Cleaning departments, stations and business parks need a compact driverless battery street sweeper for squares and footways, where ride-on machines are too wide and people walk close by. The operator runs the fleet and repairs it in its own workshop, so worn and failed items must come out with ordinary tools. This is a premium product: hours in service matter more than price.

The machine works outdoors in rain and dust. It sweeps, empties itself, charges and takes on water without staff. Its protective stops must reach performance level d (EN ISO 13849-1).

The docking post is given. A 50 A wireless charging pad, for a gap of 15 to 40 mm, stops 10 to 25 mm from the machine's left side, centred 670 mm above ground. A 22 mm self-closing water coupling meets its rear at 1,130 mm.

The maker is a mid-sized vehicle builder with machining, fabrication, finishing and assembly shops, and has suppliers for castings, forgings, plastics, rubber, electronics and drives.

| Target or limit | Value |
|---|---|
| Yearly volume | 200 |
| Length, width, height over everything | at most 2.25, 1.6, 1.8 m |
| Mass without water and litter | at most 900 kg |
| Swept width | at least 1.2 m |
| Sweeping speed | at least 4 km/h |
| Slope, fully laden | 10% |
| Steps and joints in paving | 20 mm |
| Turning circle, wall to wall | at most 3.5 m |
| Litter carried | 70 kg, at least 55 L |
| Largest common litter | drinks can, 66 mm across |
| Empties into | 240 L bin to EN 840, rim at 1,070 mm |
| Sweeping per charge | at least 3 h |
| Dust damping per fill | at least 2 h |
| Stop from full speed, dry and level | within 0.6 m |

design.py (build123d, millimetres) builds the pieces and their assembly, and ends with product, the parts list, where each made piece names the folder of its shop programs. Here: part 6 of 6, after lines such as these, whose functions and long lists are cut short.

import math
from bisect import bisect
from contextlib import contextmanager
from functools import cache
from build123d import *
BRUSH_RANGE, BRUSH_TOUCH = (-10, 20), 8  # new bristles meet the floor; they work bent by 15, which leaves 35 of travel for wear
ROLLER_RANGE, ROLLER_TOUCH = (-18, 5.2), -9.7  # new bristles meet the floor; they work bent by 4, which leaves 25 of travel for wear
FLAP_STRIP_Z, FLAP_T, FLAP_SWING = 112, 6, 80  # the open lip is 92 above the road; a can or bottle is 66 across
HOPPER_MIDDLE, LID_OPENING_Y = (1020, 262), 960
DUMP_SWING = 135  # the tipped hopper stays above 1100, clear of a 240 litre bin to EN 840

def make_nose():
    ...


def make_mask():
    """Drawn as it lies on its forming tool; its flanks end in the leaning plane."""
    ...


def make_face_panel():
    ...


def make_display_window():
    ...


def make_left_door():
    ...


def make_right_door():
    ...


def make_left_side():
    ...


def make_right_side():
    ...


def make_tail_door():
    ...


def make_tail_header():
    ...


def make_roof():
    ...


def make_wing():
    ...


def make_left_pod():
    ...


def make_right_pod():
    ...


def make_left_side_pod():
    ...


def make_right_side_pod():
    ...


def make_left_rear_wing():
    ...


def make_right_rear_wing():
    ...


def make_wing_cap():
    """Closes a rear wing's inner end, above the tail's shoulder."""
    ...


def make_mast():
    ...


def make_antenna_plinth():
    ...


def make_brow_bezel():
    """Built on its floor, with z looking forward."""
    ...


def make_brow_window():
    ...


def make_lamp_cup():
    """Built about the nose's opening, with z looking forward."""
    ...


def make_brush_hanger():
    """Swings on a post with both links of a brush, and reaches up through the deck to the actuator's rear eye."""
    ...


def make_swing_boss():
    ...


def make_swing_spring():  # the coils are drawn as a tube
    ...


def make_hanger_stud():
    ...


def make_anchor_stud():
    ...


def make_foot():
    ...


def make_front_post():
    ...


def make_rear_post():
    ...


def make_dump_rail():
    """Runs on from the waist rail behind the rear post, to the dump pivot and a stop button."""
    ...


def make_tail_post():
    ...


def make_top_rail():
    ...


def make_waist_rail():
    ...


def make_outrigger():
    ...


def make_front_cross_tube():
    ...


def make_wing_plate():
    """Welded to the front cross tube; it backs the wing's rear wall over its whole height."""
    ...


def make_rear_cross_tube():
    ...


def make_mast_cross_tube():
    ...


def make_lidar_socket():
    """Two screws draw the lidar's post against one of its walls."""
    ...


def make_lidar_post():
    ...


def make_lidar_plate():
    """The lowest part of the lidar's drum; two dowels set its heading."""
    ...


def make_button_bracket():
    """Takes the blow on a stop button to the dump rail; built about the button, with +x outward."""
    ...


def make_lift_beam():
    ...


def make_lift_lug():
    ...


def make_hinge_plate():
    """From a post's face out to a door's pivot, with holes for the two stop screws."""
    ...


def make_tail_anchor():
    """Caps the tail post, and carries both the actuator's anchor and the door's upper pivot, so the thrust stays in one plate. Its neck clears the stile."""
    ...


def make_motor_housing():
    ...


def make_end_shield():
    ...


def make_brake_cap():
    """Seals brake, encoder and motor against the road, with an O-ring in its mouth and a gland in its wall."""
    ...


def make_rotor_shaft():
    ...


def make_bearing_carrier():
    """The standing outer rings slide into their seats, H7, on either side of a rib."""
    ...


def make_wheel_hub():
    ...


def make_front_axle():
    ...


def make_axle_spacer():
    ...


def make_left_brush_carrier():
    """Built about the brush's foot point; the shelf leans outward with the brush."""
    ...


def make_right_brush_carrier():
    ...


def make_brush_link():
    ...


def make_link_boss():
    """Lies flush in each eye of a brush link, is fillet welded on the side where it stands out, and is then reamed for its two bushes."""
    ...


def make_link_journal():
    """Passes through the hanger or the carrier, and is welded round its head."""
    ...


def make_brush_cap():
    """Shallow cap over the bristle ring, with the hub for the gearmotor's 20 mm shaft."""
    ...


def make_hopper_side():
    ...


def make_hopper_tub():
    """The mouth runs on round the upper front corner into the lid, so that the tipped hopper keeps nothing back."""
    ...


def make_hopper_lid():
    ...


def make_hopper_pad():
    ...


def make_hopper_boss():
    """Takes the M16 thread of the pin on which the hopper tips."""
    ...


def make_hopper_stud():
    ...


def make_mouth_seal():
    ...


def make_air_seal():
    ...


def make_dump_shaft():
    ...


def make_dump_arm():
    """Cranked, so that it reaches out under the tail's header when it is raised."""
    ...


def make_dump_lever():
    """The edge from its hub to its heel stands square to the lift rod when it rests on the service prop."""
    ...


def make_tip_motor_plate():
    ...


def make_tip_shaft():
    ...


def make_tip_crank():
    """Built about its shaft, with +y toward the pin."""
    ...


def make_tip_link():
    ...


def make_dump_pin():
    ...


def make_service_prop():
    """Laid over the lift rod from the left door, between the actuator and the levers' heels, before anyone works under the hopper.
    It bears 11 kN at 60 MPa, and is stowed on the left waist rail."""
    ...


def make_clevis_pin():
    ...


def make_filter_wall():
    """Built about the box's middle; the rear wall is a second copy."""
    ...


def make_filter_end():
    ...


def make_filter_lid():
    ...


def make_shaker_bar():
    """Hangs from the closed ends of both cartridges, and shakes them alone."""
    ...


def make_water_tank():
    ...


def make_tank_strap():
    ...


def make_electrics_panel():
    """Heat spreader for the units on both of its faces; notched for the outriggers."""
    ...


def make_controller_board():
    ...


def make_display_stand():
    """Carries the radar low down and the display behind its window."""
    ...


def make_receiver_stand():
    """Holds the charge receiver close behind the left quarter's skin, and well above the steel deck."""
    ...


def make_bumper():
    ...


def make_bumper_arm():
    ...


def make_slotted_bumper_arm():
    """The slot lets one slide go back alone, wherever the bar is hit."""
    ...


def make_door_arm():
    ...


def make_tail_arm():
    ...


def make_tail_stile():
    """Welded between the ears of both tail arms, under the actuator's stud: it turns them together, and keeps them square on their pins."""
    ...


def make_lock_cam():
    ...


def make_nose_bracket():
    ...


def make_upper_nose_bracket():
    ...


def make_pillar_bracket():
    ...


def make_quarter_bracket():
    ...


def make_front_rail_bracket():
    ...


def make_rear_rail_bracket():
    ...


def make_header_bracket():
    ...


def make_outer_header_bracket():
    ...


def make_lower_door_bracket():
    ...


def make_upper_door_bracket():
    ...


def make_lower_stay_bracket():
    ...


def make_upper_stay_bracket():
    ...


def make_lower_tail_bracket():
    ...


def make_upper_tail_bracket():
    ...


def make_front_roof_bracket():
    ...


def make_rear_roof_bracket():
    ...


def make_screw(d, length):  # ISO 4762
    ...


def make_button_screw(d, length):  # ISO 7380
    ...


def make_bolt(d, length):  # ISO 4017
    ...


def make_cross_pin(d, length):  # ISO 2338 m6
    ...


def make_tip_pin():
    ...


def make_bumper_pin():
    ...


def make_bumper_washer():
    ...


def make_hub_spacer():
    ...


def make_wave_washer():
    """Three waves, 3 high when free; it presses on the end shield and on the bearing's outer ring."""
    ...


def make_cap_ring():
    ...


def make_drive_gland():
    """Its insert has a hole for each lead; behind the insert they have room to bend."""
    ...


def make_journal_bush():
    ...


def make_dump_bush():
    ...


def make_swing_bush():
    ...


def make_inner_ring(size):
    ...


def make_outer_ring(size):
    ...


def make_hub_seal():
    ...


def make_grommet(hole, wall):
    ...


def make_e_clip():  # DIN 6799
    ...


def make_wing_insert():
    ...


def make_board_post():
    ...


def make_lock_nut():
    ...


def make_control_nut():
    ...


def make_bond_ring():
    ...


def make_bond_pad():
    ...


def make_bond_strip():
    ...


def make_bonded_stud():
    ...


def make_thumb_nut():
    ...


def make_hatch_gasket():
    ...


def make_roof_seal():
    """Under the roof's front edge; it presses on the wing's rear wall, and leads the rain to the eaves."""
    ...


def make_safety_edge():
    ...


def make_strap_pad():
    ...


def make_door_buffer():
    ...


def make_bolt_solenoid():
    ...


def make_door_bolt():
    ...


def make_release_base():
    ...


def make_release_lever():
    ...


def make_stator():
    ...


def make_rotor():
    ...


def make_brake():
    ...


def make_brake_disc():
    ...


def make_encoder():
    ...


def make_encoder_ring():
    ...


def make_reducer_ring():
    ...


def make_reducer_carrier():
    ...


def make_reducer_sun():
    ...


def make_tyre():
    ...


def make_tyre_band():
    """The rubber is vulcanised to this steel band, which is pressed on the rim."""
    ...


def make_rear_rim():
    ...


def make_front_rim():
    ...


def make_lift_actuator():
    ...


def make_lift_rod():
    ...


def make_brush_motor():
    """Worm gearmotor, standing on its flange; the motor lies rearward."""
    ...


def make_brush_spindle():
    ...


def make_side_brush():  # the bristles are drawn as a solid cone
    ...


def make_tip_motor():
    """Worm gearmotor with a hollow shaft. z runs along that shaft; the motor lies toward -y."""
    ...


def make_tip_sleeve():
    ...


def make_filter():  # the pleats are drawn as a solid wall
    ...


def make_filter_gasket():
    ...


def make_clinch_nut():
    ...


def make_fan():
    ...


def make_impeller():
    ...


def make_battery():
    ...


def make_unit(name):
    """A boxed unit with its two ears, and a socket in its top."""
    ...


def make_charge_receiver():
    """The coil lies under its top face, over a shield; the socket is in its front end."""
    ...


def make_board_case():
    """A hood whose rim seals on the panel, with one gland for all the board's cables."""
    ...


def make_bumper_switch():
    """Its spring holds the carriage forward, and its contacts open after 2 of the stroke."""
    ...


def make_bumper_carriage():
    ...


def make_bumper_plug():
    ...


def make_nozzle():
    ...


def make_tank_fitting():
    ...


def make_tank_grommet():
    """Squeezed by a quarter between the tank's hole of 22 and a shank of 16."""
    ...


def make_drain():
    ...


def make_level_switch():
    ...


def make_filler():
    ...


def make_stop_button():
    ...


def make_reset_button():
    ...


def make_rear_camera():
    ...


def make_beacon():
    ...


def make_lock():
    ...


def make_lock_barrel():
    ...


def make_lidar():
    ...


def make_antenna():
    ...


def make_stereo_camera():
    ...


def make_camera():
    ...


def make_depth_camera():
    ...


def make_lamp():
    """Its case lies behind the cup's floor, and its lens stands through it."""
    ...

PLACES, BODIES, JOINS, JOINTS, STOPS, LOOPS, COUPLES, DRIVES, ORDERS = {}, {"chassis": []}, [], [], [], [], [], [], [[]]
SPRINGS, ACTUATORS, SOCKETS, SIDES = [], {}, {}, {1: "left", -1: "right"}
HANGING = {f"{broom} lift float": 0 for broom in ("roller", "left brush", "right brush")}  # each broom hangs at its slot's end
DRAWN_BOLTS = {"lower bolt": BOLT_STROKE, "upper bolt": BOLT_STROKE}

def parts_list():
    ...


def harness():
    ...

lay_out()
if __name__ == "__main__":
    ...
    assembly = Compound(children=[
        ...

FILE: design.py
        PLACES["Front rim"][0] * make_front_rim(),  # Front rim-1
        *[at * make_tyre() for at in PLACES["Tyre"]],  # Tyre
        *[at * make_tyre_band() for at in PLACES["Tyre band"]],  # Tyre band
        PLACES["Front axle"][0] * make_front_axle(),  # Front axle-1
        *[at * make_inner_ring("6205") for at in PLACES["Bearing 6205 inner ring"]],  # Bearing 6205 inner ring
        *[at * make_outer_ring("6205") for at in PLACES["Bearing 6205 outer ring"]],  # Bearing 6205 outer ring
        *[at * make_axle_spacer() for at in PLACES["Axle spacer"]],  # Axle spacer
        *[at * make_motor_housing() for at in PLACES["Motor housing"]],  # Motor housing
        *[at * make_stator() for at in PLACES["Stator"]],  # Stator
        *[at * make_rotor_shaft() for at in PLACES["Rotor shaft"]],  # Rotor shaft
        *[at * make_rotor() for at in PLACES["Rotor"]],  # Rotor
        *[at * make_inner_ring("6003") for at in PLACES["Bearing 6003 inner ring"]],  # Bearing 6003 inner ring
        *[at * make_outer_ring("6003") for at in PLACES["Bearing 6003 outer ring"]],  # Bearing 6003 outer ring
        *[at * make_inner_ring("6002") for at in PLACES["Bearing 6002 inner ring"]],  # Bearing 6002 inner ring
        *[at * make_outer_ring("6002") for at in PLACES["Bearing 6002 outer ring"]],  # Bearing 6002 outer ring
        *[at * make_end_shield() for at in PLACES["End shield"]],  # End shield
        *[at * make_wave_washer() for at in PLACES["Wave washer"]],  # Wave washer
        *[at * make_brake() for at in PLACES["Brake"]],  # Brake
        *[at * make_brake_disc() for at in PLACES["Brake disc"]],  # Brake disc
        *[at * make_screw(4, 30) for at in PLACES["Screw M4x30"]],  # Screw M4x30
        *[at * make_encoder() for at in PLACES["Encoder"]],  # Encoder
        *[at * make_encoder_ring() for at in PLACES["Encoder ring"]],  # Encoder ring
        *[at * make_screw(3, 16) for at in PLACES["Screw M3x16"]],  # Screw M3x16
        *[at * make_brake_cap() for at in PLACES["Brake cap"]],  # Brake cap
        *[at * make_drive_gland() for at in PLACES["Drive gland"]],  # Drive gland
        *[at * make_cap_ring() for at in PLACES["Cap ring"]],  # Cap ring
        *[at * make_reducer_ring() for at in PLACES["Reducer ring"]],  # Reducer ring
        *[at * make_reducer_carrier() for at in PLACES["Reducer carrier"]],  # Reducer carrier
        *[at * make_reducer_sun() for at in PLACES["Reducer sun"]],  # Reducer sun
        *[at * make_bearing_carrier() for at in PLACES["Bearing carrier"]],  # Bearing carrier
        *[at * make_inner_ring("6010") for at in PLACES["Bearing 6010 inner ring"]],  # Bearing 6010 inner ring
        *[at * make_outer_ring("6010") for at in PLACES["Bearing 6010 outer ring"]],  # Bearing 6010 outer ring
        *[at * make_hub_seal() for at in PLACES["Hub seal"]],  # Hub seal
        *[at * make_hub_spacer() for at in PLACES["Hub spacer"]],  # Hub spacer
        *[at * make_wheel_hub() for at in PLACES["Wheel hub"]],  # Wheel hub
        *[at * make_cross_pin(8, 30) for at in PLACES["Cross pin 8x30"]],  # Cross pin 8x30
        *[at * make_cross_pin(6, 55) for at in PLACES["Cross pin 6x55"]],  # Cross pin 6x55
        *[at * make_screw(5, 55) for at in PLACES["Screw M5x55"]],  # Screw M5x55
        *[at * make_screw(8, 80) for at in PLACES["Screw M8x80"]],  # Screw M8x80
        *[at * make_rear_rim() for at in PLACES["Rear rim"]],  # Rear rim
        *[at * make_bolt(12, 20) for at in PLACES["Bolt M12x20"]],  # Bolt M12x20
        *[at * make_screw(8, 25) for at in PLACES["Screw M8x25"]],  # Screw M8x25
        *[at * make_brush_hanger() for at in PLACES["Brush hanger"]],  # Brush hanger
        *[at * make_swing_boss() for at in PLACES["Swing boss"]],  # Swing boss
        *[at * make_hanger_stud() for at in PLACES["Hanger stud"]],  # Hanger stud
        *[at * make_link_journal() for at in PLACES["Link journal"]],  # Link journal
        *[at * make_swing_bush() for at in PLACES["Swing bush"]],  # Swing bush
        *[at * make_swing_spring() for at in PLACES["Swing spring"]],  # Swing spring
        *[at * make_brush_link() for at in PLACES["Brush link"]],  # Brush link
        *[at * make_link_boss() for at in PLACES["Link boss"]],  # Link boss
        *[at * make_journal_bush() for at in PLACES["Journal bush"]],  # Journal bush
        PLACES["Left brush carrier"][0] * make_left_brush_carrier(),  # Left brush carrier-1
        *[at * make_brush_motor() for at in PLACES["Brush motor"]],  # Brush motor
        *[at * make_brush_spindle() for at in PLACES["Brush spindle"]],  # Brush spindle
        *[at * make_brush_cap() for at in PLACES["Brush cap"]],  # Brush cap
        *[at * make_side_brush() for at in PLACES["Side brush"]],  # Side brush
        *[at * make_screw(6, 30) for at in PLACES["Screw M6x30"]],  # Screw M6x30
        PLACES["Right brush carrier"][0] * make_right_brush_carrier(),  # Right brush carrier-1
        PLACES["Air seal"][0] * make_air_seal(),  # Air seal-1
        PLACES["Mouth seal"][0] * make_mouth_seal(),  # Mouth seal-1
        *[at * make_filter_wall() for at in PLACES["Filter wall"]],  # Filter wall
        *[at * make_filter_end() for at in PLACES["Filter end"]],  # Filter end
        *[at * make_clinch_nut() for at in PLACES["Clinch nut"]],  # Clinch nut
        PLACES["Filter lid"][0] * make_filter_lid(),  # Filter lid-1
        PLACES["Grommet 16x6"][0] * make_grommet(16, 6),  # Grommet 16x6-1
        *[at * make_filter_gasket() for at in PLACES["Filter gasket"]],  # Filter gasket
        *[at * make_filter() for at in PLACES["Filter"]],  # Filter
        *[at * make_fan() for at in PLACES["Fan"]],  # Fan
        *[at * make_impeller() for at in PLACES["Impeller"]],  # Impeller
        PLACES["Shaker bar"][0] * make_shaker_bar(),  # Shaker bar-1
        PLACES["Shaker"][0] * make_unit("Shaker"),  # Shaker-1
        *[at * make_screw(5, 8) for at in PLACES["Screw M5x8"]],  # Screw M5x8
        PLACES["Charge socket"][0] * make_unit("Charge socket"),  # Charge socket-1
        *[at * make_screw(5, 10) for at in PLACES["Screw M5x10"]],  # Screw M5x10
        PLACES["Water pump"][0] * make_unit("Water pump"),  # Water pump-1
        *[at * make_unit("Water valve") for at in PLACES["Water valve"]],  # Water valve
        PLACES["Release base"][0] * make_release_base(),  # Release base-1
        PLACES["Release lever"][0] * make_release_lever(),  # Release lever-1
        *[at * make_screw(6, 12) for at in PLACES["Screw M6x12"]],  # Screw M6x12
        PLACES["Drain"][0] * make_drain(),  # Drain-1
        *[at * make_nozzle() for at in PLACES["Nozzle"]],  # Nozzle
        *[at * make_bumper_switch() for at in PLACES["Bumper switch"]],  # Bumper switch
        *[at * make_bumper_carriage() for at in PLACES["Bumper carriage"]],  # Bumper carriage
        *[at * make_unit("Radar") for at in PLACES["Radar"]],  # Radar
        *[at * make_screw(8, 20) for at in PLACES["Screw M8x20"]],  # Screw M8x20
        PLACES["Lift beam"][0] * make_lift_beam(),  # Lift beam-1
        *[at * make_lift_lug() for at in PLACES["Lift lug"]],  # Lift lug
        *[at * make_waist_rail() for at in PLACES["Waist rail"]],  # Waist rail
        *[at * make_front_post() for at in PLACES["Front post"]],  # Front post
        *[at * make_rear_post() for at in PLACES["Rear post"]],  # Rear post
        *[at * make_dump_rail() for at in PLACES["Dump rail"]],  # Dump rail
        *[at * make_button_bracket() for at in PLACES["Button bracket"]],  # Button bracket
        *[at * make_foot() for at in PLACES["Foot"]],  # Foot
        *[at * make_top_rail() for at in PLACES["Top rail"]],  # Top rail
        *[at * make_outrigger() for at in PLACES["Outrigger"]],  # Outrigger
        *[at * make_hinge_plate() for at in PLACES["Hinge plate"]],  # Hinge plate
        PLACES["Front cross tube"][0] * make_front_cross_tube(),  # Front cross tube-1
        PLACES["Wing plate"][0] * make_wing_plate(),  # Wing plate-1
        PLACES["Rear cross tube"][0] * make_rear_cross_tube(),  # Rear cross tube-1
        PLACES["Mast cross tube"][0] * make_mast_cross_tube(),  # Mast cross tube-1
        PLACES["Lidar socket"][0] * make_lidar_socket(),  # Lidar socket-1
        PLACES["Grommet 18x5"][0] * make_grommet(18, 5),  # Grommet 18x5-1
        PLACES["Tail post"][0] * make_tail_post(),  # Tail post-1
        PLACES["Tail anchor"][0] * make_tail_anchor(),  # Tail anchor-1
        PLACES["Anchor stud"][0] * make_anchor_stud(),  # Anchor stud-1
        PLACES["Service prop"][0] * make_service_prop(),  # Service prop-1
        *[at * make_screw(6, 8) for at in PLACES["Screw M6x8"]],  # Screw M6x8
        PLACES["Lift actuator"][0] * make_lift_actuator(),  # Lift actuator-1
        PLACES["Lift rod"][0] * make_lift_rod(),  # Lift rod-1
        *[at * make_clevis_pin() for at in PLACES["Clevis pin"]],  # Clevis pin
        *[at * make_e_clip() for at in PLACES["E-clip"]],  # E-clip
        PLACES["Dump shaft"][0] * make_dump_shaft(),  # Dump shaft-1
        PLACES["Tip motor plate"][0] * make_tip_motor_plate(),  # Tip motor plate-1
        *[at * make_dump_lever() for at in PLACES["Dump lever"]],  # Dump lever
        *[at * make_dump_arm() for at in PLACES["Dump arm"]],  # Dump arm
        *[at * make_dump_bush() for at in PLACES["Dump bush"]],  # Dump bush
        PLACES["Tip motor"][0] * make_tip_motor(),  # Tip motor-1
        PLACES["Tip sleeve"][0] * make_tip_sleeve(),  # Tip sleeve-1
        PLACES["Tip shaft"][0] * make_tip_shaft(),  # Tip shaft-1
        PLACES["Hopper tub"][0] * make_hopper_tub(),  # Hopper tub-1
        PLACES["Hopper lid"][0] * make_hopper_lid(),  # Hopper lid-1
        *[at * make_hopper_side() for at in PLACES["Hopper side"]],  # Hopper side
        *[at * make_hopper_pad() for at in PLACES["Hopper pad"]],  # Hopper pad
        *[at * make_hopper_boss() for at in PLACES["Hopper boss"]],  # Hopper boss
        *[at * make_hopper_stud() for at in PLACES["Hopper stud"]],  # Hopper stud
        *[at * make_tip_pin() for at in PLACES["Tip pin"]],  # Tip pin
        *[at * make_tip_crank() for at in PLACES["Tip crank"]],  # Tip crank
        *[at * make_tip_link() for at in PLACES["Tip link"]],  # Tip link
        *[at * make_dump_pin() for at in PLACES["Dump pin"]],  # Dump pin
        *[at * make_screw(5, 12) for at in PLACES["Screw M5x12"]],  # Screw M5x12
        PLACES["Electrics panel"][0] * make_electrics_panel(),  # Electrics panel-1
        *[at * make_grommet(50, 8) for at in PLACES["Grommet 50x8"]],  # Grommet 50x8
        PLACES["Computer"][0] * make_unit("Computer"),  # Computer-1
        PLACES["Network switch"][0] * make_unit("Network switch"),  # Network switch-1
        PLACES["Navigation unit"][0] * make_unit("Navigation unit"),  # Navigation unit-1
        PLACES["Safety relay"][0] * make_unit("Safety relay"),  # Safety relay-1
        PLACES["Actuator driver"][0] * make_unit("Actuator driver"),  # Actuator driver-1
        PLACES["Logic converter"][0] * make_unit("Logic converter"),  # Logic converter-1
        PLACES["Fuse block"][0] * make_unit("Fuse block"),  # Fuse block-1
        *[at * make_unit("Motor driver") for at in PLACES["Motor driver"]],  # Motor driver
        PLACES["Power converter"][0] * make_unit("Power converter"),  # Power converter-1
        *[at * make_unit("Contactor") for at in PLACES["Contactor"]],  # Contactor
        PLACES["Main fuse"][0] * make_unit("Main fuse"),  # Main fuse-1
        PLACES["Distribution block"][0] * make_unit("Distribution block"),  # Distribution block-1
        PLACES["Isolator"][0] * make_unit("Isolator"),  # Isolator-1
        PLACES["Logic fuse"][0] * make_unit("Logic fuse"),  # Logic fuse-1
        PLACES["Charge fuse"][0] * make_unit("Charge fuse"),  # Charge fuse-1
        *[at * make_board_post() for at in PLACES["Board post"]],  # Board post
        PLACES["Controller board"][0] * make_controller_board(),  # Controller board-1
        *[at * make_screw(3, 8) for at in PLACES["Screw M3x8"]],  # Screw M3x8
        PLACES["Board case"][0] * make_board_case(),  # Board case-1
        PLACES["Display stand"][0] * make_display_stand(),  # Display stand-1
        PLACES["Display"][0] * make_unit("Display"),  # Display-1
        PLACES["Receiver stand"][0] * make_receiver_stand(),  # Receiver stand-1
        PLACES["Charge receiver"][0] * make_charge_receiver(),  # Charge receiver-1
        PLACES["Battery"][0] * make_battery(),  # Battery-1
        *[at * make_screw(8, 12) for at in PLACES["Screw M8x12"]],  # Screw M8x12
        PLACES["Water tank"][0] * make_water_tank(),  # Water tank-1
        *[at * make_tank_grommet() for at in PLACES["Tank grommet"]],  # Tank grommet
        *[at * make_tank_fitting() for at in PLACES["Tank fitting"]],  # Tank fitting
        *[at * make_level_switch() for at in PLACES["Level switch"]],  # Level switch
        *[at * make_tank_strap() for at in PLACES["Tank strap"]],  # Tank strap
        *[at * make_strap_pad() for at in PLACES["Strap pad"]],  # Strap pad
        *[at * make_pillar_bracket() for at in PLACES["Pillar bracket"]],  # Pillar bracket
        *[at * make_quarter_bracket() for at in PLACES["Quarter bracket"]],  # Quarter bracket
        *[at * make_front_rail_bracket() for at in PLACES["Front rail bracket"]],  # Front rail bracket
        *[at * make_rear_rail_bracket() for at in PLACES["Rear rail bracket"]],  # Rear rail bracket
        *[at * make_button_screw(5, 10) for at in PLACES["Button screw M5x10"]],  # Button screw M5x10
        *[at * make_bond_pad() for at in PLACES["Bond pad"]],  # Bond pad
        *[at * make_door_arm() for at in PLACES["Door arm"]],  # Door arm
        *[at * make_lower_door_bracket() for at in PLACES["Lower door bracket"]],  # Lower door bracket
        *[at * make_upper_door_bracket() for at in PLACES["Upper door bracket"]],  # Upper door bracket
        *[at * make_lower_stay_bracket() for at in PLACES["Lower stay bracket"]],  # Lower stay bracket
        *[at * make_upper_stay_bracket() for at in PLACES["Upper stay bracket"]],  # Upper stay bracket
        *[at * make_tail_arm() for at in PLACES["Tail arm"]],  # Tail arm
        PLACES["Tail stile"][0] * make_tail_stile(),  # Tail stile-1
        *[at * make_lower_tail_bracket() for at in PLACES["Lower tail bracket"]],  # Lower tail bracket
        *[at * make_upper_tail_bracket() for at in PLACES["Upper tail bracket"]],  # Upper tail bracket
        *[at * make_door_buffer() for at in PLACES["Door buffer"]],  # Door buffer
        *[at * make_bolt_solenoid() for at in PLACES["Bolt solenoid"]],  # Bolt solenoid
        *[at * make_door_bolt() for at in PLACES["Door bolt"]],  # Door bolt
        PLACES["Left door"][0] * make_left_door(),  # Left door-1
        *[at * make_lock() for at in PLACES["Lock"]],  # Lock
        *[at * make_lock_barrel() for at in PLACES["Lock barrel"]],  # Lock barrel
        *[at * make_lock_nut() for at in PLACES["Lock nut"]],  # Lock nut
        *[at * make_lock_cam() for at in PLACES["Lock cam"]],  # Lock cam
        *[at * make_button_screw(5, 8) for at in PLACES["Button screw M5x8"]],  # Button screw M5x8
        PLACES["Right door"][0] * make_right_door(),  # Right door-1
        *[at * make_nose_bracket() for at in PLACES["Nose bracket"]],  # Nose bracket
        *[at * make_upper_nose_bracket() for at in PLACES["Upper nose bracket"]],  # Upper nose bracket
        *[at * make_header_bracket() for at in PLACES["Header bracket"]],  # Header bracket
        *[at * make_outer_header_bracket() for at in PLACES["Outer header bracket"]],  # Outer header bracket
        *[at * make_front_roof_bracket() for at in PLACES["Front roof bracket"]],  # Front roof bracket
        *[at * make_rear_roof_bracket() for at in PLACES["Rear roof bracket"]],  # Rear roof bracket
        PLACES["Left side"][0] * make_left_side(),  # Left side-1
        PLACES["Right side"][0] * make_right_side(),  # Right side-1
        PLACES["Nose"][0] * make_nose(),  # Nose-1
        *[at * make_bond_ring() for at in PLACES["Bond ring"]],  # Bond ring
        *[at * make_lamp_cup() for at in PLACES["Lamp cup"]],  # Lamp cup
        *[at * make_lamp() for at in PLACES["Lamp"]],  # Lamp
        *[at * make_button_screw(3, 10) for at in PLACES["Button screw M3x10"]],  # Button screw M3x10
        PLACES["Display window"][0] * make_display_window(),  # Display window-1
        *[at * make_bond_strip() for at in PLACES["Bond strip"]],  # Bond strip
        PLACES["Face panel"][0] * make_face_panel(),  # Face panel-1
        PLACES["Hatch gasket"][0] * make_hatch_gasket(),  # Hatch gasket-1
        *[at * make_bonded_stud() for at in PLACES["Bonded stud"]],  # Bonded stud
        *[at * make_thumb_nut() for at in PLACES["Thumb nut"]],  # Thumb nut
        PLACES["Mask"][0] * make_mask(),  # Mask-1
        PLACES["Wing"][0] * make_wing(),  # Wing-1
        *[at * make_wing_insert() for at in PLACES["Wing insert"]],  # Wing insert
        *[at * make_camera() for at in PLACES["Camera"]],  # Camera
        PLACES["Brow bezel"][0] * make_brow_bezel(),  # Brow bezel-1
        PLACES["Stereo camera"][0] * make_stereo_camera(),  # Stereo camera-1
        PLACES["Brow window"][0] * make_brow_window(),  # Brow window-1
        PLACES["Left pod"][0] * make_left_pod(),  # Left pod-1
        *[at * make_depth_camera() for at in PLACES["Depth camera"]],  # Depth camera
        PLACES["Right pod"][0] * make_right_pod(),  # Right pod-1
        PLACES["Tail header"][0] * make_tail_header(),  # Tail header-1
        PLACES["Filler"][0] * make_filler(),  # Filler-1
        *[at * make_control_nut() for at in PLACES["Control nut"]],  # Control nut
        PLACES["Rear camera"][0] * make_rear_camera(),  # Rear camera-1
        PLACES["Beacon"][0] * make_beacon(),  # Beacon-1
        PLACES["Reset button"][0] * make_reset_button(),  # Reset button-1
        *[at * make_stop_button() for at in PLACES["Stop button"]],  # Stop button
        PLACES["Roof"][0] * make_roof(),  # Roof-1
        PLACES["Roof seal"][0] * make_roof_seal(),  # Roof seal-1
        PLACES["Mast"][0] * make_mast(),  # Mast-1
        PLACES["Grommet 36x3.5"][0] * make_grommet(36, 3.5),  # Grommet 36x3.5-1
        PLACES["Antenna plinth"][0] * make_antenna_plinth(),  # Antenna plinth-1
        PLACES["Antenna"][0] * make_antenna(),  # Antenna-1
        PLACES["Lidar post"][0] * make_lidar_post(),  # Lidar post-1
        PLACES["Lidar plate"][0] * make_lidar_plate(),  # Lidar plate-1
        *[at * make_cross_pin(4, 12) for at in PLACES["Cross pin 4x12"]],  # Cross pin 4x12
        PLACES["Lidar"][0] * make_lidar(),  # Lidar-1
        *[at * make_button_screw(5, 16) for at in PLACES["Button screw M5x16"]],  # Button screw M5x16
        PLACES["Tail door"][0] * make_tail_door(),  # Tail door-1
        PLACES["Safety edge"][0] * make_safety_edge(),  # Safety edge-1
        PLACES["Left side pod"][0] * make_left_side_pod(),  # Left side pod-1
        PLACES["Left rear wing"][0] * make_left_rear_wing(),  # Left rear wing-1
        *[at * make_wing_cap() for at in PLACES["Wing cap"]],  # Wing cap
        PLACES["Right side pod"][0] * make_right_side_pod(),  # Right side pod-1
        PLACES["Right rear wing"][0] * make_right_rear_wing(),  # Right rear wing-1
        PLACES["Bumper"][0] * make_bumper(),  # Bumper-1
        PLACES["Bumper arm"][0] * make_bumper_arm(),  # Bumper arm-1
        PLACES["Slotted bumper arm"][0] * make_slotted_bumper_arm(),  # Slotted bumper arm-1
        *[at * make_bumper_plug() for at in PLACES["Bumper plug"]],  # Bumper plug
        *[at * make_bumper_washer() for at in PLACES["Bumper washer"]],  # Bumper washer
        *[at * make_bumper_pin() for at in PLACES["Bumper pin"]],  # Bumper pin
    ])
    product = {
        "name": "Driverless street sweeper",
        "yearly": 200,
        "pieces": parts_list(),
        "bodies": BODIES,
        "joins": JOINS,  # every screw goes in with thread-locker; it is listed only on the shafts' ends
        "joints": JOINTS,
        "stops": STOPS,
        "springs": SPRINGS,
        "loops": LOOPS,
        "couples": COUPLES,
        "drives": DRIVES,  # an actuator's joint is rated at its shortest lever; the brake of an actuator or worm is its self-locking
        "rolls": {"along": [0, -1, 0], "wheels": [["front wheel", "Tyre-1"], ["left wheel", "Tyre-2"], ["right wheel", "Tyre-3"]]},
        "tools": [{"on": "Hopper tub-1", "at": [0, *HOPPER_MIDDLE], "payload_kg": 70}],

        # Rails: battery 51.2 V, 160 A fuse, isolator; behind it the charge receiver and the workshop's charge socket join through a 63 A fuse. From there:
        # 24 V 20 A for the logic, through a 15 A fuse and the logic converter, live while the isolator is on. Its fuse block feeds
        #   the computer (7.5 A), and through its cables the navigation unit, the display, the tank's upper level switch (5 V) and six cameras (12 V, 10 W);
        #   the network switch (5 A), whose PoE ports feed the lidar, both depth cameras and the rear camera (18 W of its 60);
        #   the safety relay (3 A), with both contactors' coils and the three radars;
        #   the controller board (10 A), which switches both wheel brakes, pump, spray valve, shaker and lamps, reads the stop circuit,
        #   and feeds (5 V) and reads the lower level switch.
        # 51.2 V, through two contactors in series and the fused block: an 80 A driver each for both wheel motors (with their encoders), the steering servo
        #   and the roller motor; both fans have their own. All six take their orders by CAN, and the fans stop while the shaker runs.
        # 24 V 60 A, from that block, for the 12-channel driver alone: both brush motors, the tip motor, the six actuators, whose sensors it reads,
        #   the tail door's bolts, the beacon, which sounds while the machine backs or dumps, and the fill valve, which shuts when the tank is full.
        # Both stop buttons, either bumper slide, the tail's safety edge, the brake release lever and a plug in the charge socket open the safety relay.
        #   It takes the torque off all five drivers (STO), drops both contactors and cuts both brake coils with contacts of its own. It closes again
        #   only if both mirror contacts say that the contactors have opened, and the reset button on the header is pressed.
        # A person in the front radar's protective field, 800 beyond the bumper, stops the machine in the same way until the field is clear: from 1.34 m/s
        #   it runs 268 in 0.2 s and brakes in 245. The warning field beyond slows it first. Either rear radar's field stops backing, door and hopper.
        # Both wheel encoders pass the relay's speed monitor. A field is muted for docking, or a tripped bumper or edge for backing off,
        #   only up to a creep of 0.15 m/s, from which the machine stops in 20.
        # Water: coupling, fill valve, tank (with a vent hose that overflows under the deck), pump, spray valve, both nozzles.
        # Air: broom tunnel, hopper, both filters and fans, then past the electrics and out under the body.
        # Orange is battery power, red low-voltage power, yellow the stop circuit, green CAN and encoders, blue data, grey the brakes' Bowden cables,
        #   and clear hoses carry water.
        "cables": harness(),
        "order": ORDERS[0],
        "show": [{"move": {"left brush lift": BRUSH_TOUCH, "right brush lift": BRUSH_TOUCH, "roller lift": ROLLER_TOUCH, **HANGING}, "seconds": 0.5},
                 {"move": {"roll": 700, "left brush": 720, "right brush": 720, "roller": -1440, "left fan": 2880, "right fan": 2880, "flap": -FLAP_SWING}, "seconds": 1.8, "steady": True},
                 {"move": {"steering": 60, "left brush lift": BRUSH_RANGE[0], "right brush lift": BRUSH_RANGE[0], "roller lift": ROLLER_RANGE[1], "flap": 0,
                           **HANGING, **DRAWN_BOLTS}, "seconds": 0.6},
                 {"move": {"steering": 0, "tail door": 100}, "seconds": 0.7},
                 {"move": {"hopper lift": 30, "hopper tip": -30}, "seconds": 0.5},  # the hopper leaves level, and is carried mouth up
                 {"move": {"hopper lift": 70, "hopper tip": -90}, "seconds": 0.5},
                 {"move": {"hopper lift": DUMP_SWING, "hopper tip": -DUMP_SWING}, "seconds": 0.7},
                 {"move": {"hopper lift": DUMP_SWING, "hopper tip": 0}, "seconds": 1}],
        "spec": {"grams": 780000, "volts": 51.2},
    }
